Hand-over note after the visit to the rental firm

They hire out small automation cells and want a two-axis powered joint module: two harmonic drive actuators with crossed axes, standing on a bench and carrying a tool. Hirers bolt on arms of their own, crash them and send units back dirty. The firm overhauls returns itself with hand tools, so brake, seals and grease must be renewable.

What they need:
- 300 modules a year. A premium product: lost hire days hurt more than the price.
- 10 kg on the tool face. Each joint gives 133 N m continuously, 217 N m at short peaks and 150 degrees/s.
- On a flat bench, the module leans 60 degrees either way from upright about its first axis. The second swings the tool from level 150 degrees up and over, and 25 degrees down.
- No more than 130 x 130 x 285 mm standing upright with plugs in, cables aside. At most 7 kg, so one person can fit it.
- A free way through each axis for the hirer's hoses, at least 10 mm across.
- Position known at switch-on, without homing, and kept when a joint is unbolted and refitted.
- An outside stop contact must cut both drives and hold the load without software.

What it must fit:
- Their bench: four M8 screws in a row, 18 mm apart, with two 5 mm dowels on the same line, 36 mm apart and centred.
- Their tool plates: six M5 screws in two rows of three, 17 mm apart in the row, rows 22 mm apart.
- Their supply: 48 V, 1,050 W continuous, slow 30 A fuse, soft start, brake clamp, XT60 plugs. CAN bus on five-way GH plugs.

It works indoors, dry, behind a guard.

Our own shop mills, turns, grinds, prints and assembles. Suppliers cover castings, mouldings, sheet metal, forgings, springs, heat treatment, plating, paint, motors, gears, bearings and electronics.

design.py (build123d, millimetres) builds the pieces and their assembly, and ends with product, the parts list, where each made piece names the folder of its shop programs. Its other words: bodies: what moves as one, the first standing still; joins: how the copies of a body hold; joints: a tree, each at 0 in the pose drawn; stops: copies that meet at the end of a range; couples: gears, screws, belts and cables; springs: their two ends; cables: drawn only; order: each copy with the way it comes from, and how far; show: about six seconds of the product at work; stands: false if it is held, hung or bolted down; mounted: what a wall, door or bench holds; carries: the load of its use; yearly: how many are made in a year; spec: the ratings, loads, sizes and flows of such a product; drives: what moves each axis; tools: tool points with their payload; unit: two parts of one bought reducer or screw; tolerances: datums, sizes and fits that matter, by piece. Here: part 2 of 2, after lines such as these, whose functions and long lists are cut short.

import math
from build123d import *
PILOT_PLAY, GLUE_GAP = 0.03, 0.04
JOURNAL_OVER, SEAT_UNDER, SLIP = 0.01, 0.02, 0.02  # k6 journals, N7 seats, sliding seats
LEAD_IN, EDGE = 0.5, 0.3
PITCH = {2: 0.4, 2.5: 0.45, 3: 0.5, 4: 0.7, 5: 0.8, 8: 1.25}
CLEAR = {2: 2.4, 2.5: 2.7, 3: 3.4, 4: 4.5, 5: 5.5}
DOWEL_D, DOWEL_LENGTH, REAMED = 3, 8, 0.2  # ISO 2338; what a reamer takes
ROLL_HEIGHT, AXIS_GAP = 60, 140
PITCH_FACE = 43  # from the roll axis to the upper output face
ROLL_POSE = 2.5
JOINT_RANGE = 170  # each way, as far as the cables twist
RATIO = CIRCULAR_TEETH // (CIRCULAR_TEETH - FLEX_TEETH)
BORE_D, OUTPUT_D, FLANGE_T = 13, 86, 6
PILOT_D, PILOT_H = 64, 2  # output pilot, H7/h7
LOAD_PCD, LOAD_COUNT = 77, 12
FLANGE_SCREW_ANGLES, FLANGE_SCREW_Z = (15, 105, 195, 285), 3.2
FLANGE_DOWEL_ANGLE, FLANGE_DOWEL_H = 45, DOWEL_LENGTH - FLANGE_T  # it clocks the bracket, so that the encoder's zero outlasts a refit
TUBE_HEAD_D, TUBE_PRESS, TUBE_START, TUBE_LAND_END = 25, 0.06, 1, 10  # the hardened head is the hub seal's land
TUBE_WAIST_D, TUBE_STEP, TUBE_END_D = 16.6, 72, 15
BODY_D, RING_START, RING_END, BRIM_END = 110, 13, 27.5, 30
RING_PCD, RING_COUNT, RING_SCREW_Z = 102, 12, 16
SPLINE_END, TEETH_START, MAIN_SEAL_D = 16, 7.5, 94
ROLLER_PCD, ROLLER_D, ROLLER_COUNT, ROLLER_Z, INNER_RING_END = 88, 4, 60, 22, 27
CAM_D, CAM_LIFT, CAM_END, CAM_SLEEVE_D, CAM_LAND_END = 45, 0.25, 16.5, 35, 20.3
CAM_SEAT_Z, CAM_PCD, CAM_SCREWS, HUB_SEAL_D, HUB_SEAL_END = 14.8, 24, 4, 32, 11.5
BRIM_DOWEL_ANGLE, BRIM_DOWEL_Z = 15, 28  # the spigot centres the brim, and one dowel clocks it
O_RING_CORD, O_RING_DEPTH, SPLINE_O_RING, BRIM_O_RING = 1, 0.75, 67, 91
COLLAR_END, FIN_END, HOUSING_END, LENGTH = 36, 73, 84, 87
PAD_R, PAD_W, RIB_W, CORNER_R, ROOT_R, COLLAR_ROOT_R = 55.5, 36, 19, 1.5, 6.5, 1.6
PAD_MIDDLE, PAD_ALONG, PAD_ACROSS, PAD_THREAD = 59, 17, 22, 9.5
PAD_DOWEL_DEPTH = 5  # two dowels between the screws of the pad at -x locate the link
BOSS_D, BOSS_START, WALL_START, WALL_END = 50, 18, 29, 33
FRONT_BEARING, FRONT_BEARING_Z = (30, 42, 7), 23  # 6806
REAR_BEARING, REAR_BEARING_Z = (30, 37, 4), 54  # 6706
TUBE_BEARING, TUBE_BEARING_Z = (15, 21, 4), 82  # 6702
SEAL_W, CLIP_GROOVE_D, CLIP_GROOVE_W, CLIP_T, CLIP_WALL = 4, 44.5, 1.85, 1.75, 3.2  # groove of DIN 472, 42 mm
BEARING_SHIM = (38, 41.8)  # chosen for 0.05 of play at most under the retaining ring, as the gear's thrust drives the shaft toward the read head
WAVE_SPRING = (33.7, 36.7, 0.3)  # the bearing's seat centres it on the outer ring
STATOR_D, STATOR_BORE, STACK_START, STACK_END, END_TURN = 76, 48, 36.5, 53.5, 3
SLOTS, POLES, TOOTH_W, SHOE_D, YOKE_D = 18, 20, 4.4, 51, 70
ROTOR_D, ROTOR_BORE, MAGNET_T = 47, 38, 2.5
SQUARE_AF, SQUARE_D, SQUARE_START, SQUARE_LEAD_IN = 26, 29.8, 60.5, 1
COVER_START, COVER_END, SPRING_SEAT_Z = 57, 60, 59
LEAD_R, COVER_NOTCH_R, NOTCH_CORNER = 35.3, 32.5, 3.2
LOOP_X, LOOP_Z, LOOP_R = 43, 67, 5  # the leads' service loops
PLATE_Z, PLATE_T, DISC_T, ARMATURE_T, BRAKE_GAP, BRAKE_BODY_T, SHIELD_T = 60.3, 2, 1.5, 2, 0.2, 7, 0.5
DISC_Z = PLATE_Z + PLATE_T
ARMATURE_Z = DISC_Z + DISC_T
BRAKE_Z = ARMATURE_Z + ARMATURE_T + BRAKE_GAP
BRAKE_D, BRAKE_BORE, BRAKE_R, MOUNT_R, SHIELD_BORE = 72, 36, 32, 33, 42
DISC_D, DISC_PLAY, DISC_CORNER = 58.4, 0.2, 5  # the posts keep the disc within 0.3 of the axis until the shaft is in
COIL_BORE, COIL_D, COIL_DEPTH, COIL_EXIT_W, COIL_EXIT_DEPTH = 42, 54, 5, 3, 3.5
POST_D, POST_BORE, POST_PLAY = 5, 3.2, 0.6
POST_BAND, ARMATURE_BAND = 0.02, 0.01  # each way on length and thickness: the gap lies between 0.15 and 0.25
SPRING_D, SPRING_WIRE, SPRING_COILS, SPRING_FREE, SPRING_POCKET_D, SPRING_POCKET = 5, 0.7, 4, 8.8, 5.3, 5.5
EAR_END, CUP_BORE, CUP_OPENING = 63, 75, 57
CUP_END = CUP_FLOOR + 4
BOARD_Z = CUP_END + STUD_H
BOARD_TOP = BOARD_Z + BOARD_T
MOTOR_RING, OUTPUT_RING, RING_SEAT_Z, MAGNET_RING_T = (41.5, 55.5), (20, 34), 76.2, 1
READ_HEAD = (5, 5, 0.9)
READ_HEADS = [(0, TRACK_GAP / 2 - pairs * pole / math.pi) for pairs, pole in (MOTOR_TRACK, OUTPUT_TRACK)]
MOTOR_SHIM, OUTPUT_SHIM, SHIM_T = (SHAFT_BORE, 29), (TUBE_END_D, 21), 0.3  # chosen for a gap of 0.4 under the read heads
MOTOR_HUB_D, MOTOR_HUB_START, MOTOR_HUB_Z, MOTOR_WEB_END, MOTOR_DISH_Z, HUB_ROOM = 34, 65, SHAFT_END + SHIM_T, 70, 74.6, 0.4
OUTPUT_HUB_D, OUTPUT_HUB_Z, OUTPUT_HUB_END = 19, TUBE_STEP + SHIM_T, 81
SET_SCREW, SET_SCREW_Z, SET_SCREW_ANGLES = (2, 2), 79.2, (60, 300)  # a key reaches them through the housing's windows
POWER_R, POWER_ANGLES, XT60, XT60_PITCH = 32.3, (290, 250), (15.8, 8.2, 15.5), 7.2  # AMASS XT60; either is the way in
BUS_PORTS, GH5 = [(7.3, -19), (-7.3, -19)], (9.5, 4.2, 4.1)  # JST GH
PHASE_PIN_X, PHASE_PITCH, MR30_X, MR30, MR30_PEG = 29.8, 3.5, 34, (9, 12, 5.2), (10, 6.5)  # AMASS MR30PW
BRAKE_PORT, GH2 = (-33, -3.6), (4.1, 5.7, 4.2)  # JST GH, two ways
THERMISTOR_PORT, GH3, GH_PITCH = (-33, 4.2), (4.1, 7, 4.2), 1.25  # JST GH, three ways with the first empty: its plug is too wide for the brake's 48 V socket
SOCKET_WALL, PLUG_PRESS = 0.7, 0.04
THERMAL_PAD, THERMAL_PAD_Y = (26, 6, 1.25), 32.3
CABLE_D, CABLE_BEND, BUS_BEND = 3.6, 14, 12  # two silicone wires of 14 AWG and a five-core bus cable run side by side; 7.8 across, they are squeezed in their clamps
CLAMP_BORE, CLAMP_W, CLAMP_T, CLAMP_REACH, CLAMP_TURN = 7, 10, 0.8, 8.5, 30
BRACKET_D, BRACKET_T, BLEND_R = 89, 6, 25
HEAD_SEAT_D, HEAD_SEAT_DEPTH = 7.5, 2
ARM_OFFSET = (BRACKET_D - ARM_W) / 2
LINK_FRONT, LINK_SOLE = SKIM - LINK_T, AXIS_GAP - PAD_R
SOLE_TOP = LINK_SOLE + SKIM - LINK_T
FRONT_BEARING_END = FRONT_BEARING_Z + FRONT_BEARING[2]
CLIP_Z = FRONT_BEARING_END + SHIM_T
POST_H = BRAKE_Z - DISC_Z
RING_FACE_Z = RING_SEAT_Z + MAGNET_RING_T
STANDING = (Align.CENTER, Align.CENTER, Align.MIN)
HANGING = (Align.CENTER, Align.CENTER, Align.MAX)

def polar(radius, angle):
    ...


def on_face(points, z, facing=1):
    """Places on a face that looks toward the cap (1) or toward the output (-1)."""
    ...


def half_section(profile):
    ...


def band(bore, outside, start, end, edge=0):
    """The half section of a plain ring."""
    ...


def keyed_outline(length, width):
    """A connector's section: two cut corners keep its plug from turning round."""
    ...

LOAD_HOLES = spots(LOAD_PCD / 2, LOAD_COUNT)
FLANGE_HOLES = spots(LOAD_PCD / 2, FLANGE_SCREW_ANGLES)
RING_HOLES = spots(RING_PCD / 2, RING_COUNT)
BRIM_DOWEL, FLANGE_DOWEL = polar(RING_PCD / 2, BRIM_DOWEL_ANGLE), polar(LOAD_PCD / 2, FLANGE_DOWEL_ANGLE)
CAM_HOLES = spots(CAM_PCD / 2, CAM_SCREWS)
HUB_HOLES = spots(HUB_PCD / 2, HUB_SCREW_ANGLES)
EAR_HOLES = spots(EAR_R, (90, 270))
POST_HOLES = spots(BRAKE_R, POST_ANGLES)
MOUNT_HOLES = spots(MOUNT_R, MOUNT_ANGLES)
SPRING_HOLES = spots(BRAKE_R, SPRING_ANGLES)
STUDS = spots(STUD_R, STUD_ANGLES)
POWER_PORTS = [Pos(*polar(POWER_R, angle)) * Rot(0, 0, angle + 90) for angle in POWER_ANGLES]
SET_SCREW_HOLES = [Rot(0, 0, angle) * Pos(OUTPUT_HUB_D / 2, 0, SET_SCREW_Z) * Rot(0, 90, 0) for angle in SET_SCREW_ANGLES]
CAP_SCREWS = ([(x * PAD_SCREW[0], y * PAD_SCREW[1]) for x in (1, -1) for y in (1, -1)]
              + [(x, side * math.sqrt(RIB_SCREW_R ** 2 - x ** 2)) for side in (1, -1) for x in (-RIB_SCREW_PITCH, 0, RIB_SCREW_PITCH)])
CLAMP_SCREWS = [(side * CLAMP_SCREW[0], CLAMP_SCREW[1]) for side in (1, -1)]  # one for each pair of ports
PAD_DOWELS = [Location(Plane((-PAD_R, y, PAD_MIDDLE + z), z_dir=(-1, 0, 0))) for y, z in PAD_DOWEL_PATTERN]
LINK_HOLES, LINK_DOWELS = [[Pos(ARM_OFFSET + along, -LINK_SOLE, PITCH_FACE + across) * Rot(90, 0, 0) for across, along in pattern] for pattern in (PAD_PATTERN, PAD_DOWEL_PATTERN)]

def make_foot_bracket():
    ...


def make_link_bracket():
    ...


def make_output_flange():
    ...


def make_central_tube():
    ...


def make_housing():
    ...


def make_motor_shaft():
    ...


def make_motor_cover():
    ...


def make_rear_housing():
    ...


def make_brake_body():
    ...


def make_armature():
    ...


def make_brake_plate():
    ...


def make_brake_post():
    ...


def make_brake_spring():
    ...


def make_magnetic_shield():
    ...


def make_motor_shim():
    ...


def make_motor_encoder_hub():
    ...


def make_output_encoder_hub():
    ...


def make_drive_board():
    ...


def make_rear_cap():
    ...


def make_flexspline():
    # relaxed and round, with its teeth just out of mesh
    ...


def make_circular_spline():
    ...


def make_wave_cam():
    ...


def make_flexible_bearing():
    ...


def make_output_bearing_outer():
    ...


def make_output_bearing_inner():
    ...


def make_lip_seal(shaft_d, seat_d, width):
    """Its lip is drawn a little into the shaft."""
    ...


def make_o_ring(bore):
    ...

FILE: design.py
def make_bearing_ring(size, outer):
    """The outer ring carries the balls and both seals; the inner ring has the groove that they run in."""
    bore, outside, width = size
    pitch_d, race = (bore + outside) / 2, (outside - bore) * 0.29
    ball_d, balls = (outside - bore) * 0.28, 18
    with BuildPart() as ring:
        if outer:
            revolve(half_section(([(outside, 0, EDGE), (outside, width, EDGE)], [(outside - race, 0), (outside - race, width)])), Axis.Z)
            for z in (0.2, width - 0.5):
                revolve(band(bore + race + 0.1, outside - race, z, z + 0.3), Axis.Z)
            with Locations((0, 0, width / 2)):
                with PolarLocations(pitch_d / 2, balls, start_angle=180 / balls):
                    Sphere(ball_d / 2, rotation=(0, 0, 90))
        else:
            revolve(half_section(([(bore + race, 0), (bore + race, width)], [(bore, 0, EDGE), (bore, width, EDGE)])), Axis.Z)
            with Locations((0, 0, width / 2)):
                Torus(pitch_d / 2, ball_d / 2 + 0.01, mode=Mode.SUBTRACT)
    return ring.part


def make_retaining_ring():
    """Two flat turns, without lugs: they would rub on the bearing's inner ring."""
    with BuildPart() as ring:
        revolve(band(CLIP_GROOVE_D - 2 * CLIP_WALL, CLIP_GROOVE_D, 0, CLIP_T), Axis.Z)
        with Locations((0, 0, CLIP_T)):  # the notch between its ends, where a screwdriver lifts it out
            Box(CLIP_GROOVE_D, 8, CLIP_T / 2, align=(Align.MIN, Align.CENTER, Align.MAX), mode=Mode.SUBTRACT)
    return ring.part


def make_wave_spring():
    # with its four waves, and drawn 0.3 of its 1.1 of squeeze into the bearing
    bore, outside, strip = WAVE_SPRING
    height = SPRING_SEAT_Z - REAR_BEARING_Z - REAR_BEARING[2] + 0.3
    crests = [((outside + 0.1) * (k / 8 - 0.5), (height - strip) * (1, 0.5, 0, 0.5)[k % 4] - height) for k in range(9)]
    with BuildPart() as spring:
        with BuildSketch(Plane.XZ):
            Polygon(*crests, *[(x, z + strip) for x, z in reversed(crests)], align=None)
        extrude(amount=outside, both=True)
        revolve(band(bore, outside, -height - 1, 1), Axis.Z, mode=Mode.INTERSECT)
    return spring.part


def make_shim(size):
    with BuildPart() as shim:
        revolve(band(*size, 0, SHIM_T), Axis.Z)
    return shim.part


def make_dowel():
    with BuildPart() as dowel:
        Cylinder(DOWEL_D / 2, DOWEL_LENGTH, align=STANDING)
        chamfer(dowel.edges().filter_by(GeomType.CIRCLE), EDGE)
    return dowel.part


def make_cable_clamp():
    """Its screw stands on the z axis, and the cables run along y."""
    with BuildPart() as clamp:
        with BuildSketch(Plane.XZ):
            Rectangle(CLAMP_REACH, 2 * CLAMP_T, align=(Align.MIN, Align.MIN))
            with Locations((CLAMP_REACH, CLAMP_BORE / 2 + CLAMP_T)):
                Circle(CLAMP_BORE / 2 + CLAMP_T)
                Circle(CLAMP_BORE / 2, mode=Mode.SUBTRACT)
        extrude(amount=CLAMP_W / 2, both=True)
        with BuildSketch():
            SlotOverall(CLAMP_W, CLAMP_W * 0.7, rotation=90)
        extrude(amount=2 * CLAMP_T)
        Hole(CLEAR[3] / 2)
    return clamp.part


def make_stator_core():
    with BuildPart() as core:
        with BuildSketch(Plane.XY.offset(STACK_START)):
            Circle(YOKE_D / 2 + 1)
            with PolarLocations(STATOR_BORE / 2, SLOTS, start_angle=180 / SLOTS):
                Rectangle(STATOR_D, 2, align=(Align.MIN, Align.CENTER), mode=Mode.SUBTRACT)
            Circle(SHOE_D / 2, mode=Mode.INTERSECT)
            with PolarLocations(STATOR_BORE / 2, SLOTS):
                Rectangle((YOKE_D - STATOR_BORE) / 2 + 1, TOOTH_W, align=(Align.MIN, Align.CENTER))
            Circle(STATOR_BORE / 2 + 0.01, mode=Mode.SUBTRACT)
        extrude(amount=STACK_END - STACK_START)
        revolve(band(YOKE_D, STATOR_D, STACK_START, STACK_END), Axis.Z)
        chamfer(core.edges().filter_by(GeomType.CIRCLE).filter_by(lambda e: abs(e.radius - STATOR_D / 2) < 1e-3), LEAD_IN)
    return core.part


def make_stator_winding():
    """A coil on each tooth, and the ring that links them."""
    coil_w, stack = 8.4, STACK_END - STACK_START
    with BuildPart(mode=Mode.PRIVATE) as coil:
        with BuildSketch(Plane.YZ.offset(SHOE_D / 2 + 0.2)):
            RectangleRounded(coil_w, stack + 2 * END_TURN - 1, 2.5)
            Rectangle(TOOTH_W, stack, mode=Mode.SUBTRACT)
        extrude(amount=(YOKE_D - SHOE_D) / 2 - 0.6)
    with BuildPart() as winding:
        with Locations((0, 0, STACK_START + stack / 2)):
            with PolarLocations(0, SLOTS):
                add(coil.part)
        revolve(band(YOKE_D - 4, STATOR_D - 3, STACK_END + 1, STACK_END + END_TURN), Axis.Z)
    return winding.part


def make_rotor():
    with BuildPart() as rotor:
        with BuildSketch(Plane.XY.offset(STACK_START)):
            Circle(ROTOR_D / 2)
            with PolarLocations(ROTOR_D / 2 - MAGNET_T, POLES, start_angle=180 / POLES):
                Rectangle(2 * MAGNET_T, 1, align=(Align.MIN, Align.CENTER), mode=Mode.SUBTRACT)
        extrude(amount=STACK_END - STACK_START)
        with Locations(on_face([(0, 0)], STACK_START, -1)):
            CounterSinkHole(ROTOR_BORE / 2, ROTOR_BORE / 2 + LEAD_IN, counter_sink_angle=90)
    return rotor.part


def make_friction_disc():
    # a steel core with a lining bonded to each face, drawn as one
    with BuildPart() as disc:
        with BuildSketch(Plane.XY.offset(DISC_Z)):
            Circle(DISC_D / 2)
            RectangleRounded(SQUARE_AF + DISC_PLAY, SQUARE_AF + DISC_PLAY, DISC_CORNER, mode=Mode.SUBTRACT)
        extrude(amount=DISC_T)
        chamfer([edge for face in disc.faces().filter_by(Plane.XY) for edge in face.inner_wires()[0].edges()], EDGE)
    return disc.part


def make_brake_coil():
    with BuildPart() as coil:
        revolve(band(COIL_BORE + 0.2, COIL_D - 0.2, BRAKE_Z + 0.3, BRAKE_Z + COIL_DEPTH, EDGE), Axis.Z)
    return coil.part


def make_encoder_ring(size):
    with BuildPart() as ring:
        revolve(half_section(([(size[1], RING_SEAT_Z), (size[1], RING_FACE_Z)], [(size[0], RING_SEAT_Z, EDGE), (size[0], RING_FACE_Z)])), Axis.Z)
    return ring.part


def make_read_head():
    with BuildPart() as head:
        Box(*READ_HEAD, align=HANGING)
    return head.part


def make_thermal_pad():
    with BuildPart() as pad:
        with BuildSketch():
            RectangleRounded(*THERMAL_PAD[:2], 2)
        extrude(amount=THERMAL_PAD[2])
    return pad.part


def make_socket(length, width, height):
    """A keyed shroud whose mouth looks along +z."""
    with BuildPart() as socket:
        extrude(keyed_outline(length, width), height, dir=(0, 0, 1))
        extrude(Pos(0, 0, height) * keyed_outline(length - 2 * SOCKET_WALL, width - 2 * SOCKET_WALL), height * 0.7, dir=(0, 0, -1), mode=Mode.SUBTRACT)
    return socket.part


def make_plug(length, width, height, grip):
    """Its grip stands on the socket's mouth, at z = 0."""
    with BuildPart() as plug:
        extrude(keyed_outline(length, width), grip, dir=(0, 0, 1))
        extrude(keyed_outline(length - 2 * SOCKET_WALL + PLUG_PRESS, width - 2 * SOCKET_WALL + PLUG_PRESS), height * 0.65, dir=(0, 0, -1))
    return plug.part


def make_screw(thread, length, head_d, head_h, key, head="cap"):
    """z = 0 is the face that bears on the work, or the top of a countersunk head or a set screw."""
    r, tip = thread / 2, 0.12 * thread
    crown = {"cap": [(r, 0), (head_d / 2, 0), (head_d / 2, head_h * 0.9), (head_d / 2 - head_h / 10, head_h), (0, head_h)],
             "button": [(r, 0), (head_d / 2, 0), (head_d / 2, head_h * 0.15), (head_d * 0.45, head_h * 0.45), (head_d * 0.35, head_h * 0.78), (key * 0.62, head_h), (0, head_h)],
             "countersunk": [(r, -head_h), (head_d / 2, 0), (0, 0)], "set": [(r, -tip), (r - tip, 0), (0, 0)]}[head]
    with BuildPart() as screw:
        revolve(Face(Wire.make_polygon([(x, 0, z) for x, z in [(0, -length), (r - tip, -length), (r, tip - length), *crown]])), Axis.Z)
        with BuildSketch(Plane.XY.offset(crown[-1][1])):
            RegularPolygon(key / 2, 6, major_radius=False)
        extrude(amount=-0.55 * head_h, mode=Mode.SUBTRACT)
    return screw.part


# ---- Places
POSE = Pos(0, 0, ROLL_HEIGHT) * Rot(0, ROLL_POSE, 0) * Pos(0, 0, -ROLL_HEIGHT)
FOOT = Location(Plane((0, 0, ROLL_HEIGHT), x_dir=(0, 0, -1), z_dir=(0, 1, 0)))
LOWER = POSE * FOOT
UPPER = POSE * Location(Plane((-PITCH_FACE, PAD_MIDDLE - ARM_OFFSET, ROLL_HEIGHT + AXIS_GAP), x_dir=(0, 1, 0), z_dir=(1, 0, 0)))
UNITS, OUTPUTS = [LOWER, UPPER * Rot(0, 0, 180)], [FOOT, UPPER]

POWER_GRIP, BUS_GRIP, PHASE_GRIP, SMALL_GRIP = 8, 3.4, 5, 2.5
PHASE_SOCKET, BRAKE_SOCKET, THERMISTOR_SOCKET = [(width, height, depth) for depth, width, height in (MR30, GH2, GH3)]
POWER_AT, BUS_AT = [Pos(0, 0, BOARD_TOP) * port for port in POWER_PORTS], on_face(BUS_PORTS, BOARD_TOP)
PHASE_AT = Location(Plane((MR30_X, 0, BOARD_TOP + MR30[2] / 2), x_dir=(0, 1, 0), z_dir=(1, 0, 0)))
BRAKE_AT, THERMISTOR_AT = [Location(Plane((x + GH2[0] / 2, y, BOARD_TOP + GH2[2] / 2), x_dir=(0, 1, 0), z_dir=(-1, 0, 0))) for x, y in (BRAKE_PORT, THERMISTOR_PORT)]
CLAMP_AT = [Pos(*at, LENGTH) * Rot(0, 0, 270 - side * CLAMP_TURN) for at, side in zip(CLAMP_SCREWS, (1, -1))]
SET_SCREW_AT = [hole * Pos(0, 0, SET_SCREW[1] - (OUTPUT_HUB_D - TUBE_END_D + PILOT_PLAY) / 2) for hole in SET_SCREW_HOLES]
DOWEL_AT = ([frame * Pos(*BRIM_DOWEL, BRIM_DOWEL_Z) for frame in UNITS] + [frame * Pos(*FLANGE_DOWEL, -FLANGE_DOWEL_H) for frame in OUTPUTS]
            + [LOWER * at * Pos(0, 0, -PAD_DOWEL_DEPTH) for at in PAD_DOWELS])
USED_PORTS = [(UNITS[0], 0), (UNITS[0], 1), (UNITS[1], 1)]
BENCH_CLAMP = Pos(85, 162) * Rot(0, 0, 90)  # screwed to the bench like the foot, it keeps the roll from dragging the supply's plugs
SUPPLY_PLUGS = [Location(Plane((x, y, size[1] / 2), x_dir=(0, 1, 0), z_dir=(-1, 0, 0))) for x, y, size in ((125, 167, XT60), (125, 181, GH5))]


def each(piece, places=(Location(),), frames=UNITS):
    """The copies of a piece in both actuators."""
    return [frame * place * piece for frame in frames for place in places]


def along(z):
    return [Pos(0, 0, z)]


if __name__ == "__main__":
    m3_cap = lambda length: make_screw(3, length, 5.5, 3, 2.5)
    m3_sunk = lambda length: make_screw(3, length, 6.72, 1.86, 2, "countersunk")
    m3_button = lambda length: make_screw(3, length, 5.7, 1.65, 2, "button")
    small_button = make_screw(2.5, 6, 4.7, 1.4, 1.5, "button")
    power_plug, bus_plug = make_plug(*XT60, POWER_GRIP), make_plug(*GH5, BUS_GRIP)
    assembly = Compound(children=[
        FOOT * make_foot_bracket(),  # Foot bracket-1
        UPPER * make_link_bracket(),  # Link bracket-1
        *each(make_housing()),  # Housing
        *each(make_rear_cap()),  # Rear cap
        *each(make_output_flange(), frames=OUTPUTS),  # Output flange
        *each(make_central_tube(), frames=OUTPUTS),  # Central tube
        *each(make_circular_spline(), frames=OUTPUTS),  # Circular spline
        *each(make_flexspline()),  # Flexspline
        *each(make_wave_cam()),  # Wave generator cam
        *each(make_flexible_bearing()),  # Wave generator bearing
        *each(make_output_bearing_outer()),  # Output bearing outer ring
        *each(make_output_bearing_inner(), frames=OUTPUTS),  # Output bearing inner ring
        *each(make_lip_seal(OUTPUT_D, MAIN_SEAL_D, SPLINE_END - RING_START), along(RING_START)),  # Output seal
        *each(make_lip_seal(CAM_SLEEVE_D, FRONT_BEARING[1], SEAL_W), on_face([(0, 0)], BOSS_START + SEAL_W, -1)),  # Shaft seal
        *each(make_lip_seal(TUBE_HEAD_D, HUB_SEAL_D, SEAL_W), on_face([(0, 0)], HUB_SEAL_END, -1)),  # Hub seal
        *each(make_dowel(), frames=DOWEL_AT),  # Dowel
        *each(make_o_ring(SPLINE_O_RING), along(FLANGE_T + O_RING_DEPTH / 2), OUTPUTS),  # Flange O-ring
        *each(make_o_ring(BRIM_O_RING), along(BRIM_END - O_RING_DEPTH / 2)),  # Housing O-ring
        *each(make_stator_core()),  # Stator core
        *each(make_stator_winding()),  # Stator winding
        *each(make_rotor()),  # Rotor
        *each(make_motor_shaft()),  # Motor shaft
        *each(make_bearing_ring(FRONT_BEARING, True), along(FRONT_BEARING_Z)),  # Front bearing outer ring
        *each(make_bearing_ring(FRONT_BEARING, False), along(FRONT_BEARING_Z)),  # Front bearing inner ring
        *each(make_shim(BEARING_SHIM), along(FRONT_BEARING_END)),  # Bearing shim
        *each(make_retaining_ring(), along(CLIP_Z)),  # Retaining ring
        *each(make_bearing_ring(REAR_BEARING, True), along(REAR_BEARING_Z)),  # Rear bearing outer ring
        *each(make_bearing_ring(REAR_BEARING, False), along(REAR_BEARING_Z)),  # Rear bearing inner ring
        *each(make_wave_spring(), along(SPRING_SEAT_Z)),  # Wave spring
        *each(make_motor_cover()),  # Motor cover
        *each(make_brake_plate()),  # Brake plate
        *each(make_friction_disc()),  # Friction disc
        *each(make_armature()),  # Armature
        *each(make_brake_body()),  # Brake body
        *each(make_brake_coil()),  # Brake coil
        *each(make_brake_post(), on_face(POST_HOLES, DISC_Z)),  # Brake post
        *each(make_brake_spring(), on_face(SPRING_HOLES, BRAKE_Z - BRAKE_GAP)),  # Brake spring
        *each(make_magnetic_shield()),  # Magnetic shield
        *each(make_rear_housing()),  # Rear housing
        *each(make_motor_shim()),  # Motor shim
        *each(make_shim(OUTPUT_SHIM), along(TUBE_STEP), OUTPUTS),  # Output shim
        *each(make_motor_encoder_hub()),  # Motor encoder hub
        *each(make_encoder_ring(MOTOR_RING)),  # Motor encoder ring
        *each(make_output_encoder_hub(), frames=OUTPUTS),  # Output encoder hub
        *each(make_encoder_ring(OUTPUT_RING), frames=OUTPUTS),  # Output encoder ring
        *each(make_thermal_pad(), [Pos(0, THERMAL_PAD_Y, CUP_END)]),  # Thermal pad
        *each(make_drive_board(), along(BOARD_Z)),  # Drive board
        *each(make_read_head(), on_face(READ_HEADS[:1], BOARD_Z)),  # Encoder read head
        *each(make_read_head(), on_face(READ_HEADS[1:], BOARD_Z)),  # Output read head
        *each(make_socket(*XT60), POWER_AT),  # Power socket
        *each(make_socket(*GH5), BUS_AT),  # Bus socket
        *each(make_socket(*PHASE_SOCKET), [PHASE_AT]),  # Phase socket
        *each(make_socket(*BRAKE_SOCKET), [BRAKE_AT]),  # Lead socket
        *each(make_socket(*THERMISTOR_SOCKET), [THERMISTOR_AT]),  # Thermistor socket
        *each(make_plug(*PHASE_SOCKET, PHASE_GRIP), [PHASE_AT * Pos(0, 0, MR30[0])]),  # Phase plug
        *each(make_plug(*BRAKE_SOCKET, SMALL_GRIP), [BRAKE_AT * Pos(0, 0, GH2[0])]),  # Lead plug
        *each(make_plug(*THERMISTOR_SOCKET, SMALL_GRIP), [THERMISTOR_AT * Pos(0, 0, GH3[0])]),  # Thermistor plug
        *[at * power_plug for at in [frame * POWER_AT[port] * Pos(0, 0, XT60[2]) for frame, port in USED_PORTS] + SUPPLY_PLUGS[:1]],  # Power plug
        *[at * bus_plug for at in [frame * BUS_AT[port] * Pos(0, 0, GH5[2]) for frame, port in USED_PORTS] + SUPPLY_PLUGS[1:]],  # Bus plug
        *each(make_bearing_ring(TUBE_BEARING, True), along(TUBE_BEARING_Z)),  # Tube bearing outer ring
        *each(make_bearing_ring(TUBE_BEARING, False), along(TUBE_BEARING_Z), OUTPUTS),  # Tube bearing inner ring
        *each(make_cable_clamp(), frames=[frame * at for frame in UNITS for at in CLAMP_AT] + [BENCH_CLAMP]),  # Cable clamp
        *each(make_screw(4, 30, 7, 4, 3), on_face(LOAD_HOLES, HEAD_SEAT_DEPTH, -1), [FOOT * Pos(0, 0, -BRACKET_T), UPPER * Pos(0, 0, LINK_FRONT)]),  # Load screw
        *each(make_screw(5, 16, 8.5, 3.5, 3), [hole * Rot(180, 0, 0) * Pos(0, 0, LINK_SOLE - SOLE_TOP) for hole in LINK_HOLES], [UPPER]),  # Link screw
        *each(m3_cap(20), on_face(FLANGE_HOLES, FLANGE_SCREW_Z, -1), OUTPUTS),  # Flange screw
        *each(m3_cap(20), on_face(RING_HOLES, RING_SCREW_Z, -1)),  # Ring screw
        *each(m3_button(8), on_face(CAM_HOLES, CAM_SEAT_Z, -1)),  # Cam screw
        *each(m3_button(12), on_face(EAR_HOLES, EAR_END)),  # Ear screw
        *each(m3_sunk(10), on_face(POST_HOLES, PLATE_Z + 0.04, -1)),  # Post screw
        *each(m3_sunk(10), on_face(MOUNT_HOLES, CUP_END - 0.04)),  # Brake screw
        *each(small_button, on_face(HUB_HOLES, MOTOR_WEB_END)),  # Hub screw
        *each(make_screw(*SET_SCREW, 2, 1.5, 0.9, "set"), SET_SCREW_AT, OUTPUTS),  # Set screw
        *each(small_button, on_face(STUDS, BOARD_TOP)),  # Board screw
        *each(make_screw(2, 6, 4.48, 1.24, 1.3, "countersunk"), on_face(CAP_SCREWS, LENGTH - 0.06)),  # Cap screw
        *each(m3_button(10), on_face(CLAMP_SCREWS, LENGTH + 2 * CLAMP_T)),  # Clamp screw
    ])


# ---- The product
RATED, PEAK, SPEED, PAYLOAD = 133, 217, 150, 10
# Its maker centres the circular spline on the bearing and seals every face between its rings; these pilots and seals are not drawn
GEAR = (f"hat strain wave gear unit, size 25, 240 and 242 teeth, {RATED} N m continuous, {PEAK} N m peak, moment rating above {PEAK} N m, "
        "with wave generator, crossed roller bearing and lip seal, greased with 16 g")
MOTOR = f"frameless torque motor 76 x 17, 48 V, 10 A, 1.5 N m at {SPEED * RATIO // 6} rpm, 18 slots, 20 poles, with thermistor"
CLEAR_ANODISED = "aluminium"
RED_PAINT = "#cf2a2a paint"
HOUSINGS, JOINTS = ("lower housing", "upper housing"), ("roll", "pitch")


def point(frame, x=0, y=0, z=0):
    return [round(v, 3) for v in (frame * Pos(x, y, z)).position]


def way(frame, x=0, y=0, z=0):
    return [round(v, 5) for v in Vector((frame * Pos(x, y, z)).position - frame.position).normalized()]


def copies(name, unit, count=1):
    """The copies of a piece in the lower (0) or upper (1) actuator."""
    return [f"{name}-{unit * count + k + 1}" for k in range(count)]


def of_unit(unit, *names):
    return [c for name in names for c in (copies(name, unit) if isinstance(name, str) else copies(name[0], unit, name[1]))]


def made(folder, material, finish, **more):
    return {"folder": folder, "material": material, "finish": finish, **more}


def bought(name, finish, material, grams, **more):
    return {"bought": name, "finish": finish, "material": material, "grams": grams, **more}


def male(thread, length):
    return [{"male": True, "d": thread, "pitch": PITCH[thread], "from": [0, 0, 0], "to": [0, 0, -length]}]


def female(thread, holes, start, end):
    return [{"male": False, "d": thread, "pitch": PITCH[thread], "from": [x, y, start], "to": [x, y, end]} for x, y in holes]


def flange_dowel(unit):
    return f"Dowel-{3 + unit}"


def output_parts(unit):
    return [flange_dowel(unit), *of_unit(unit, "Output flange", "Central tube", "Circular spline", "Output bearing inner ring", "Flange O-ring", "Output shim",
                                         "Output encoder hub", "Output encoder ring", "Tube bearing inner ring", ("Load screw", LOAD_COUNT), ("Flange screw", 4), ("Set screw", 2))]


def housing_parts(unit):
    return of_unit(unit, "Housing", "Rear cap", "Flexspline", "Output bearing outer ring", "Output seal", "Shaft seal", "Housing O-ring", "Stator core",
                   "Stator winding", "Front bearing outer ring", "Bearing shim", "Retaining ring", "Rear bearing outer ring", "Wave spring", "Motor cover", "Brake plate",
                   "Brake body", "Brake coil", ("Brake post", 3), ("Brake spring", 6), "Magnetic shield", "Rear housing", "Thermal pad", "Drive board",
                   "Encoder read head", "Output read head", ("Power socket", 2), ("Bus socket", 2), "Phase socket", "Lead socket", "Thermistor socket", "Phase plug",
                   "Lead plug", "Thermistor plug", "Tube bearing outer ring", ("Ring screw", RING_COUNT), ("Ear screw", 2), ("Post screw", 3), ("Brake screw", 4),
                   ("Board screw", 4), ("Cap screw", len(CAP_SCREWS)), "Dowel", ("Cable clamp", 2), ("Clamp screw", 2))


def rotor_parts(unit):
    # the friction disc floats on its square, and the wave generator bearing's outer race stays with the flexspline
    return of_unit(unit, "Motor shaft", "Rotor", "Wave generator cam", "Wave generator bearing", "Hub seal", "Front bearing inner ring",
                   "Rear bearing inner ring", "Friction disc", "Motor shim", "Motor encoder hub", "Motor encoder ring", ("Cam screw", CAM_SCREWS), ("Hub screw", 4))


def unit_joins(unit):
    """Every screw has medium threadlocker, which also seals the holes that reach the grease.

    The tube slides in its bearing, so the cap pulls off; both encoder hubs are screwed, so brake, seals and grease can be renewed.
    """
    pairs = [("Central tube", "Output flange", "press"), ("Stator core", "Housing", "glue"), ("Rotor", "Motor shaft", "glue"),
             ("Front bearing outer ring", "Housing", "press"), ("Front bearing inner ring", "Motor shaft", "press"), ("Rear bearing inner ring", "Motor shaft", "press"),
             ("Tube bearing outer ring", "Rear cap", "glue"), ("Shaft seal", "Housing", "press"), ("Dowel", "Housing", "press"),
             ("Hub seal", "Wave generator cam", "press"), ("Retaining ring", "Housing", "snap"), ("Brake coil", "Brake body", "glue"),
             ("Motor encoder ring", "Motor encoder hub", "glue"), ("Output encoder ring", "Output encoder hub", "glue"),
             ("Thermal pad", "Rear housing", "glue"), ("Phase plug", "Phase socket", "press"), ("Lead plug", "Lead socket", "press"),
             ("Thermistor plug", "Thermistor socket", "press")]
    board, flange = of_unit(unit, "Drive board", "Output flange")
    return ([[*of_unit(unit, a, b), how] for a, b, how in pairs] + [[flange_dowel(unit), flange, "press"]]
            + [[c, board, "solder"] for c in of_unit(unit, "Encoder read head", "Output read head", ("Power socket", 2), ("Bus socket", 2), "Phase socket",
                                                     "Lead socket", "Thermistor socket")])

def unit_order(unit):
    """How one actuator is built on the bench."""
    frame, tag = UNITS[unit], JOINTS[unit]
    rear, front = way(frame, z=1), way(frame, z=-1)
    first = lambda *names: {"put": of_unit(unit, *names)}
    put = lambda side, travel, *names: {"put": of_unit(unit, *names), "from": side, "travel": travel}
    group = lambda name, *steps: {"group": f"{tag} {name}", "steps": list(steps)}
    fit = lambda name, side, travel: {"put": [f"@{tag} {name}"], "from": side, "travel": travel}
    set_screws = [{"put": [copy], "from": way(OUTPUTS[unit] * at, z=1), "travel": 4} for copy, at in zip(copies("Set screw", unit, 2), SET_SCREW_AT)]
    return [
        group("rotor", first("Motor shaft"), put(rear, 40, "Rotor"), put(rear, 25, "Rear bearing inner ring", "Rear bearing outer ring")),
        group("brake", first("Brake body"), put(front, 10, "Brake coil"), put(front, 12, ("Brake spring", 6)), put(front, 10, ("Brake post", 3)),
              put(front, 10, "Armature"), put(front, 10, "Friction disc"), put(front, 10, "Brake plate"), put(front, 15, ("Post screw", 3))),
        # it is lowered with the coil live on its own plug, so that the disc floats and finds the square
        group("rear housing", first("Rear housing"), put(front, 20, "Magnetic shield"), fit("brake", front, 20), put(rear, 15, ("Brake screw", 4)), put(rear, 10, "Thermal pad")),
        group("gear", first("Output bearing outer ring", "Output bearing inner ring", "Circular spline", "Flexspline", "Output seal"),
              put(rear, 5, "Housing O-ring"), put(front, 5, "Flange O-ring")),
        group("wave generator", first("Wave generator cam", "Wave generator bearing")),
        group("flange", first("Output flange"), put(rear, 15, "Central tube"), {"put": [flange_dowel(unit)], "from": front, "travel": 10}),
        group("motor encoder", first("Motor encoder hub"), put(rear, 5, "Motor encoder ring")),
        group("output encoder", first("Output encoder hub"), put(rear, 10, "Output encoder ring")),
        # motor and brake come with their plugs on; the leads' loops let these be plugged in with the board held 30 above its studs
        group("board", first("Drive board"), put(front, 5, "Encoder read head", "Output read head"),
              put(rear, 20, ("Power socket", 2), ("Bus socket", 2), "Phase socket", "Lead socket", "Thermistor socket"),
              put(way(frame, x=1), 10, "Phase plug"), put(way(frame, x=-1), 10, "Lead plug", "Thermistor plug")),
        group("cap", first("Rear cap"), put(front, 10, "Tube bearing outer ring", "Tube bearing inner ring")),
        group("actuator", first("Housing"), put(rear, 70, "Front bearing outer ring", "Front bearing inner ring"), put(rear, 60, "Bearing shim"),
              put(rear, 60, "Retaining ring"), put(front, 10, "Shaft seal"), put(rear, 60, "Stator core", "Stator winding"), fit("rotor", rear, 75), put(rear, 35, "Wave spring"),
              put(rear, 35, "Motor cover"), fit("rear housing", rear, 30), put(rear, 40, ("Ear screw", 2)),
              put(front, 10, "Dowel"), fit("gear", front, 25), put(front, 30, ("Ring screw", RING_COUNT)), fit("wave generator", front, 25),
              put(front, 25, ("Cam screw", CAM_SCREWS)), put(front, 15, "Hub seal"), fit("flange", front, 95), put(front, 30, ("Flange screw", 4)),
              put(rear, 30, "Motor shim"), fit("motor encoder", rear, 30), put(rear, 30, ("Hub screw", 4)),
              put(rear, 25, "Output shim"), fit("output encoder", rear, 25), *set_screws, fit("board", rear, 30), put(rear, 20, ("Board screw", 4)),
              fit("cap", rear, 20), put(rear, 15, ("Cap screw", len(CAP_SCREWS))), put(rear, 10, ("Cable clamp", 2)), put(rear, 15, ("Clamp screw", 2)))]


def cable(d, finish, *stations):
    """Stations are (body, frame, point, heading), both in that frame."""
    return {"d": d, "finish": finish, "through": [[body, point(frame, *at), way(frame, *heading)] for body, frame, at, heading in stations]}


def unit_cables(unit):
    """Each lead leaves toward a pad's channel, makes a service loop there and rises to its plug."""
    def lead(d, colour, side, first_y, last_y, start, end):
        loop = [((LOOP_X + polar(LOOP_R, a)[0], first_y + (last_y - first_y) * (180 - a) / 360, LOOP_Z + polar(LOOP_R, a)[1]), polar(1, a - 90)) for a in (90, 0, -90, -180)]
        stations = [((x, first_y, z), heading) for x, z, heading in start] + loop + [((x, last_y, z), heading) for x, z, heading in end]
        return cable(d, f"{colour} plastic", *[(HOUSINGS[unit], UNITS[unit], (side * x, y, z), (side * out, 0, up)) for (x, y, z), (out, up) in stations])

    from_stator = [(LEAD_R, STACK_END + END_TURN, (0, 1)), (LOOP_X - LOOP_R, LOOP_Z, (0, 1))]
    from_coil = [(COIL_D / 2, BRAKE_Z + 2, (1, 0)), (BRAKE_D / 2, BRAKE_Z + 2, (1, 0))]
    to_phase = [(MR30_X + MR30[0] + PHASE_GRIP / 2, BOARD_TOP, (0, 1))]
    to_small = [(LOOP_X + 1, BOARD_Z, (0, 1)), (-BRAKE_PORT[0] + GH2[0] / 2 + SMALL_GRIP, BOARD_TOP + GH2[2] / 2, (-1, 0))]
    brake_y, sensor_y, ways = BRAKE_PORT[1], THERMISTOR_PORT[1] - GH_PITCH / 2, (-GH_PITCH / 2, GH_PITCH / 2)
    return ([lead(1.6, colour, 1, (k - 0.5) * PHASE_PITCH, k * PHASE_PITCH, from_stator, to_phase) for k, colour in ((-1, "yellow"), (0, "red"), (1, "black"))]
            + [lead(0.8, "blue", -1, dy, brake_y + dy, from_coil, to_small) for dy in ways]
            + [lead(0.8, "white", -1, sensor_y / 3 + dy, sensor_y + dy, from_stator, to_small) for dy in ways])


def strand(stations, k):
    """One of the three cables that lie round a common line. Its stations are (body, frame, point, heading, the side on which the bus cable lies)."""
    shifted = []
    for body, frame, at, heading, side in stations:
        across = Vector(heading).cross(Vector(side)).cross(Vector(heading)).normalized()
        shifted.append((body, frame, Vector(at) + across.rotate(Axis((0, 0, 0), heading), 120 * k) * CABLE_D / math.sqrt(3), heading))
    return shifted


def cable_tail(unit, port, k):
    """From its plug round the cap's rim, through its clamp and up; k is 0 for the bus cable. The wires leave their plug sideways."""
    side, body, frame = (1, -1)[port], HOUSINGS[unit], UNITS[unit]
    clamp, height = frame * CLAMP_AT[port], CLAMP_T + CLAMP_BORE / 2
    line = [(body, frame * POWER_AT[port], (side * XT60[0] / 2, CABLE_D / 4, XT60[2] + POWER_GRIP / 2), (side, 0, 0), (0, 1, 0))]
    for angle, rise, slope in ((130, 6, 0.25), (65, 1.8, 0.2), (0, 0, 0)):
        c, s = polar(1, angle)
        line.append((body, clamp, (CLAMP_REACH + CABLE_BEND * (1 - c), side * (CLAMP_W / 2 + CABLE_BEND * s), height + rise), (-s, -side * c, -slope), (c, -side * s, 0)))
    for run, heading in ((0, (0, -side, 0)), (CABLE_BEND, (0, 0, 1))):
        line.append((body, clamp, (CLAMP_REACH, -side * (CLAMP_W / 2 + run), height + run), heading, (1, 0, 0)))
    if k:
        return strand(line, k)
    (x, y), z = BUS_PORTS[port], BOARD_TOP + GH5[2] + BUS_GRIP
    return [(body, frame, (x, y, z), (0, 0, 1)), (body, frame, (x + side * BUS_BEND, y - 1, z + BUS_BEND), (side, -0.1, 0)), *strand(line[1:], k)]


def chain_cables(k):
    # from the supply to the lower actuator, and from there behind the link to the upper one, each in a loop with slack for its joint
    backward = lambda stations: [(body, frame, at, tuple(-v for v in heading)) for body, frame, at, heading in reversed(stations)]
    plug = ("base", SUPPLY_PLUGS[0], (k * XT60_PITCH / 2, 0, POWER_GRIP), (0, 0, 1)) if k else ("base", SUPPLY_PLUGS[1], (0, 0, BUS_GRIP), (0, 0, 1))
    feed = [*[("base", BENCH_CLAMP, (CLAMP_REACH, end * CLAMP_W / 2, CLAMP_T + CLAMP_BORE / 2), (0, 1, 0), (1, 0, 0)) for end in (-1, 1)],
            ("base", Location(), (52, 172, 32), (-1, 0, 3), (1, 2, 0)), ("base", Location(), (22, 150, 56), (-3, -3, -1), (1, 0, 1))]
    loop = [(HOUSINGS[0], POSE, *station) for station in (((8, 130, 90), (4, 2, 3), (1, -1, -1)), ((24, 144, 125), (1, 1, 6), (0, -1, 0)),
                                                          ((31, 146, 155), (1, 0, 3), (-1, -1, 0)), ((70, 138, 192), (3, -1, 1), (0, 0, 1)), ((94, 102, 195), (0, -1, 0), (0, 0, 1)))]
    return [cable(CABLE_D, "black rubber", plug, *strand(feed, k), *backward(cable_tail(0, 0, -k))),
            cable(CABLE_D, "black rubber", *cable_tail(0, 1, k), *strand(loop, k), *backward(cable_tail(1, 1, -k)))]


BOTH = (0, 1)
AXES = [{"at": point(frame), "axis": way(frame, z=1)} for frame in UNITS]
CHAIN_SOCKETS = (1, 2, 4)  # both of the lower actuator's, and one of the upper's; its other is free for a tool of 8 A at most
SOLE_DOWELS = ["Dowel-5", "Dowel-6"]

product = {
    "name": "Two-axis robot module of two hollow-shaft strain wave joint actuators",
    "yearly": 300,
    "pieces": {
        "Foot bracket": made("foot_bracket", "wear steel 450 HB", RED_PAINT),
        "Link bracket": made("link_bracket", "wear steel 450 HB", RED_PAINT),
        "Housing": made("housing", "aluminium 6061-T6", CLEAR_ANODISED),
        "Rear cap": made("rear_cap", "aluminium 6061-T6", CLEAR_ANODISED),
        "Output flange": made("output_flange", "aluminium 7075-T6", CLEAR_ANODISED),
        "Central tube": made("central_tube", "alloy steel 42CrMo4", "blackened steel"),
        "Motor shaft": made("motor_shaft", "alloy steel 42CrMo4", "blackened steel"),
        "Motor cover": made("motor_cover", "aluminium 6061-T6", CLEAR_ANODISED),
        "Rear housing": made("rear_housing", "aluminium 6061-T6", CLEAR_ANODISED),
        "Brake body": made("brake_body", "mild steel S235", "zinc steel"),
        "Armature": made("armature", "mild steel S235", "blackened steel"),
        "Brake plate": made("brake_plate", "mild steel S235", "blackened steel"),
        "Brake post": made("brake_post", "stainless steel 303", "stainless steel"),
        "Brake spring": made("brake_spring", "spring steel", "steel"),
        "Magnetic shield": made("magnetic_shield", "steel DC01", "zinc steel"),
        "Motor shim": made("motor_shim", "stainless steel 304", "stainless steel"),
        "Motor encoder hub": made("motor_encoder_hub", "aluminium 6061-T6", "aluminium"),
        "Output encoder hub": made("output_encoder_hub", "stainless steel 303", "stainless steel"),
        "Drive board": made("drive_board", "FR4", "black plastic"),
        "Circular spline": bought(GEAR, "blackened steel", "steel", 185),
        "Flexspline": bought(GEAR, "steel", "steel", 90),
        "Wave generator cam": bought(GEAR, "steel", "steel", 80),
        "Wave generator bearing": bought(GEAR, "steel", "steel", 57),
        "Output bearing outer ring": bought(GEAR, "chrome", "steel", 330),
        "Output bearing inner ring": bought(GEAR, "blackened steel", "steel", 226,
                                            threads=female(4, LOAD_HOLES, SPLINE_END, INNER_RING_END) + female(3, FLANGE_HOLES, SPLINE_END, INNER_RING_END)),
        "Output seal": bought(GEAR, "black rubber", "rubber NBR", 4),
        "Shaft seal": bought("lip seal 35 x 42 x 4 FKM", "brown rubber", "rubber FKM", 3),
        "Hub seal": bought("lip seal 25 x 32 x 4 FKM", "brown rubber", "rubber FKM", 3),
        "Flange O-ring": {"bought": f"ORING {SPLINE_O_RING}x{O_RING_CORD}", "material": "rubber NBR"},
        "Housing O-ring": {"bought": f"ORING {BRIM_O_RING}x{O_RING_CORD}", "material": "rubber NBR"},
        "Stator core": bought(MOTOR, "dark grey paint", "steel", 210),
        "Stator winding": bought(MOTOR, "copper", "copper", 115),
        "Rotor": bought(MOTOR, "nickel", "steel", 72),
        "Front bearing outer ring": bought("ball bearing 6806-2RS C3, 30 x 42 x 7", "steel", "steel", 17),  # wider clearance, as both rings are pressed
        "Front bearing inner ring": bought("ball bearing 6806-2RS C3, 30 x 42 x 7", "steel", "steel", 9),
        "Rear bearing outer ring": bought("ball bearing 6706-2RS, 30 x 37 x 4", "steel", "steel", 5.3),
        "Rear bearing inner ring": bought("ball bearing 6706-2RS, 30 x 37 x 4", "steel", "steel", 3),
        "Tube bearing outer ring": bought("ball bearing 6702-2RS, 15 x 21 x 4", "steel", "steel", 2.3),
        "Tube bearing inner ring": bought("ball bearing 6702-2RS, 15 x 21 x 4", "steel", "steel", 1.3),
        "Retaining ring": bought("spiral retaining ring 42 x 1.75, internal", "blackened steel", "spring steel", 5.4, flexible=True),
        "Wave spring": bought("wave spring washer 33.7 x 36.7 x 0.3, four waves, 25 N", "steel", "spring steel", 0.3, flexible=True),
        "Dowel": {"bought": f"ISO2338 {DOWEL_D}x{DOWEL_LENGTH}"},
        "Output shim": bought("shim ring DIN 988 15 x 21 x 0.3", "steel", "steel", 0.4),
        "Bearing shim": bought("shim ring 38 x 41.8 x 0.3, stocked from 0.2 to 0.55 in steps of 0.05", "steel", "steel", 0.6),
        "Cable clamp": bought("dipped steel P-clip 7 x 10, M3 hole", "black plastic", "steel", 2),
        "Brake coil": bought("potted brake coil 42 x 54, 72 ohm, 48 V to pull in, 6 W to hold", "copper", "copper", 26),
        "Friction disc": bought("lined brake disc 58.4 x 1.5, ground within 0.02, for a 26 square, steel core, dry friction 0.35 to 0.45", "brown plastic", "steel", 14),
        "Motor encoder ring": bought("nonius magnet ring 41.5 x 55.5 x 1, 64 pole pairs of 1.28, 17 bit absolute", "black plastic", "ferrite", 4),
        "Output encoder ring": bought("nonius magnet ring 20 x 34 x 1, 32 pole pairs of 1.5, 18 bit absolute", "black plastic", "ferrite", 2.3),
        "Encoder read head": bought("nonius encoder chip iC-MU, 1.28 mm poles, DFN16, 5 V", "black plastic", "plastic", 0.1),
        "Output read head": bought("nonius encoder chip iC-MU150, 1.5 mm poles, DFN16, 5 V", "black plastic", "plastic", 0.1),
        "Thermal pad": bought("thermal gap pad 26 x 6 x 1.25, 6 W/mK", "light blue rubber", "silicone", 0.6),
        "Power socket": bought("XT60-M board socket, 30 A, 60 A peak", "#f2a41c plastic", "PA6", 3.5),
        "Power plug": bought("XT60-F cable plug, 30 A, 60 A peak", "#f2a41c plastic", "PA6", 3.5),
        "Bus socket": bought("JST GH BM05B socket", "white plastic", "PA6", 0.3),
        "Bus plug": bought("JST GHR-05V plug", "white plastic", "PA6", 0.1),
        "Phase socket": bought("MR30PW-M board socket, 15 A, 30 A peak", "#f2a41c plastic", "PA6", 1.5),
        "Phase plug": bought("MR30-F cable plug, 15 A, 30 A peak", "#f2a41c plastic", "PA6", 1.2),
        "Lead socket": bought("JST GH SM02B socket", "white plastic", "PA6", 0.2),
        "Lead plug": bought("JST GHR-02V plug", "white plastic", "PA6", 0.1),
        "Thermistor socket": bought("JST GH SM03B socket", "white plastic", "PA6", 0.2),
        "Thermistor plug": bought("JST GHR-03V plug", "white plastic", "PA6", 0.1),
        "Load screw": {"bought": "ISO4762 M4x30", "finish": "blackened steel"},  # class 12.9, 4.5 N m: the twelve hold 440 N m by friction
        "Link screw": bought("low head socket screw DIN 7984 M5x16, 10.9", "blackened steel", "steel", 3.6, threads=male(5, 16)),
        "Flange screw": {"bought": "ISO4762 M3x20", "finish": "blackened steel"},
        "Ring screw": {"bought": "ISO4762 M3x20", "finish": "steel"},  # class 12.9, 3.7 kN each: the twelve hold 340 N m by friction; the gear is ordered with these holes
        "Cam screw": {"bought": "ISO7380 M3x8", "finish": "blackened steel"},
        "Ear screw": {"bought": "ISO7380 M3x12", "finish": "blackened steel"},
        "Post screw": {"bought": "ISO10642 M3x10"},
        "Brake screw": {"bought": "ISO10642 M3x10"},
        "Hub screw": {"bought": "ISO7380 M2.5x6"},
        "Set screw": {"bought": "ISO4026 M2x2"},
        "Board screw": {"bought": "ISO7380 M2.5x6"},
        "Cap screw": {"bought": "ISO10642 M2x6"},
        "Clamp screw": {"bought": "ISO7380 M3x10"},
    },
    "bodies": {
        "base": ["Foot bracket-1", "Cable clamp-5", "Power plug-4", "Bus plug-4", *output_parts(0)],
        "lower housing": [*housing_parts(0), "Link bracket-1", *SOLE_DOWELS, *copies("Link screw", 0, 6), *output_parts(1), *of_unit(0, ("Power plug", 2), ("Bus plug", 2))],
        "upper housing": [*housing_parts(1), "Power plug-3", "Bus plug-3"],
        **{f"{JOINTS[u]} rotor": rotor_parts(u) for u in BOTH},
        **{f"{JOINTS[u]} armature": copies("Armature", u) for u in BOTH},
    },
    # a plug's "press" is the friction of its pins (XT60, MR30) or its latch (GH)
    "joins": unit_joins(0) + unit_joins(1) + [[dowel, "Housing-1", "press"] for dowel in SOLE_DOWELS]
    + [[f"{kind} plug-{n}", f"{kind} socket-{socket}", "press"] for kind in ("Power", "Bus") for n, socket in enumerate(CHAIN_SOCKETS, 1)],
    "joints": [
        {"name": "roll", "type": "hinge", "on": "base", "moves": "lower housing", **AXES[0], "range": [-JOINT_RANGE - ROLL_POSE, JOINT_RANGE - ROLL_POSE]},
        {"name": "pitch", "type": "hinge", "on": "lower housing", "moves": "upper housing", **AXES[1], "range": [-JOINT_RANGE, JOINT_RANGE]},
        *[{"name": f"{JOINTS[u]} rotor", "type": "hinge", "on": HOUSINGS[u], "moves": f"{JOINTS[u]} rotor", **AXES[u]} for u in BOTH],
        *[{"name": f"{JOINTS[u]} brake", "type": "slide", "on": HOUSINGS[u], "moves": f"{JOINTS[u]} armature", "at": point(UNITS[u], z=ARMATURE_Z),
           "axis": AXES[u]["axis"], "range": [0, BRAKE_GAP]} for u in BOTH],
    ],
    "stops": [{"joint": f"{JOINTS[u]} brake", "at": at, "between": of_unit(u, "Armature", other)} for u in BOTH for at, other in ((0, "Friction disc"), (BRAKE_GAP, "Brake body"))],
    "springs": [{"copy": copy, "from": [f"{JOINTS[u]} armature", point(UNITS[u], *at, BRAKE_Z - BRAKE_GAP)], "to": [HOUSINGS[u], point(UNITS[u], *at, BRAKE_Z + SPRING_POCKET)]}
                for u in BOTH for copy, at in zip(copies("Brake spring", u, 6), SPRING_HOLES)],
    "couples": [{"follows": f"{JOINTS[u]} rotor", "drive": JOINTS[u], "ratio": -RATIO, "between": of_unit(u, "Wave generator bearing", "Flexspline"), "unit": True} for u in BOTH],
    "drives": [{"joint": JOINTS[u], "by": of_unit(u, "Stator core", "Rotor"), "rated": RATED, "peak": PEAK, "speed": SPEED, "brake": True} for u in BOTH],
    "tools": [{"on": "Housing-2", "at": point(UNITS[1], PAD_R, 0, PAD_MIDDLE), "payload_kg": PAYLOAD}],
    # 48 V, 22 A rated and 36 A peak for both, from an outside soft-start supply with a slow 30 A fuse and a brake clamp: XT60 into the lower board, XT60 on to the upper, 14 AWG.
    # On each board: 48 V to the bridge, with 164 uF of hybrid capacitors, and to the brake; 12 V, 0.3 A (step-down) to the stop loop; 5 V, 0.25 A (step-down) to the read heads; 3.3 V, 0.15 A to the logic.
    # Motor, 10 A rated and 16 A peak: three half bridges, each over a shunt with its own pair of sense tracks, MR30 plug, three 18 AWG leads.
    # Brake, 0.67 A for 0.2 s to pull in and then pulsed down to 0.29 A or less: two low-side switches in series, two-way GH plug, two blue leads.
    # Winding thermistor: analogue input, three-way GH plug, two white leads. Encoders: both read heads sit on the board, on its SPI bus.
    # Controller: CAN, chained by GH plugs. The stop button is outside, and its closed contact lies in a 12 V loop in the same cable, from which the gate drivers
    # and each brake's second switch live. An open loop cuts both drives and closes both brakes without software; the 48 V stays on, and its clamp takes what the motors give back.
    "cables": [*unit_cables(0), *unit_cables(1), *[one for k in (-1, 0, 1) for one in chain_cables(k)]],
    "order": [
        *unit_order(0), *unit_order(1),
        {"put": ["Foot bracket-1"]},
        {"put": ["@roll actuator"], "from": AXES[0]["axis"], "travel": 20},
        {"put": copies("Load screw", 0, LOAD_COUNT), "from": way(FOOT, z=-1), "travel": 35},
        {"put": SOLE_DOWELS, "from": way(POSE, z=1), "travel": 10},
        {"put": ["Link bracket-1"], "from": way(POSE, z=1), "travel": 20},
        {"put": copies("Link screw", 0, 6), "from": way(POSE, z=1), "travel": 20},
        {"put": ["@pitch actuator"], "from": AXES[1]["axis"], "travel": 70},
        {"put": copies("Load screw", 1, LOAD_COUNT), "from": way(UPPER, z=-1), "travel": 35},
        # each clamp is opened again to take its three cables
        {"put": of_unit(0, ("Power plug", 2), ("Bus plug", 2)), "from": AXES[0]["axis"], "travel": 15},
        {"put": ["Power plug-3", "Bus plug-3"], "from": AXES[1]["axis"], "travel": 15},
        {"put": ["Cable clamp-5"], "from": [0, 0, 1], "travel": 10},
        {"put": ["Power plug-4", "Bus plug-4"], "from": [0, 0, 1], "travel": 10},
    ],
    "show": [
        {"move": {"roll brake": BRAKE_GAP, "pitch brake": BRAKE_GAP}, "seconds": 0.2},
        {"move": {"roll": 50, "pitch": 30}, "seconds": 1.0},
        {"move": {"roll": -55, "pitch": -70}, "seconds": 1.6},
        {"move": {"roll": -20, "pitch": -160}, "seconds": 1.3},
        {"move": {"roll": 0, "pitch": 0}, "seconds": 1.8},
        {"move": {"roll brake": 0, "pitch brake": 0}, "seconds": 0.2},
    ],
    "tolerances": {
        "Output flange": {"features": [{"at": [(PILOT_D - PILOT_PLAY) / 2, 0, -PILOT_H / 2], "size": [0, PILOT_PLAY]}]},  # the output pilot, 64 h7
        # the front bearing's inner ring holds the gear's thrust by its fit
        "Motor shaft": {"features": [{"at": [(FRONT_BEARING[0] + JOURNAL_OVER) / 2, 0, (FRONT_BEARING_Z + FRONT_BEARING_END) / 2], "size": "js5"}]},
        # with the disc, these two set the brake's air gap
        "Brake post": {"datums": [[(POST_D + POST_BORE) / 4, 0, 0]], "features": [{"at": [(POST_D + POST_BORE) / 4, 0, POST_H], "place": POST_BAND}]},
        "Armature": {"datums": [[BRAKE_R, 0, ARMATURE_Z]], "features": [{"at": [BRAKE_R, 0, ARMATURE_Z + ARMATURE_T], "place": ARMATURE_BAND}]},
    },
    "stands": False,
    "mounted": ["Foot bracket-1", "Cable clamp-5"],  # the links close to less than a finger's room, so it runs behind a guard
    "carries": [{"on": ["Housing-2"], "newtons": round(PAYLOAD * 9.81)}],
    "spec": {"grams": 6400, "volts": 48, "watts": 1050,
             "loads": [{"joint": joint, "newton_metres": RATED} for joint in JOINTS]},
}
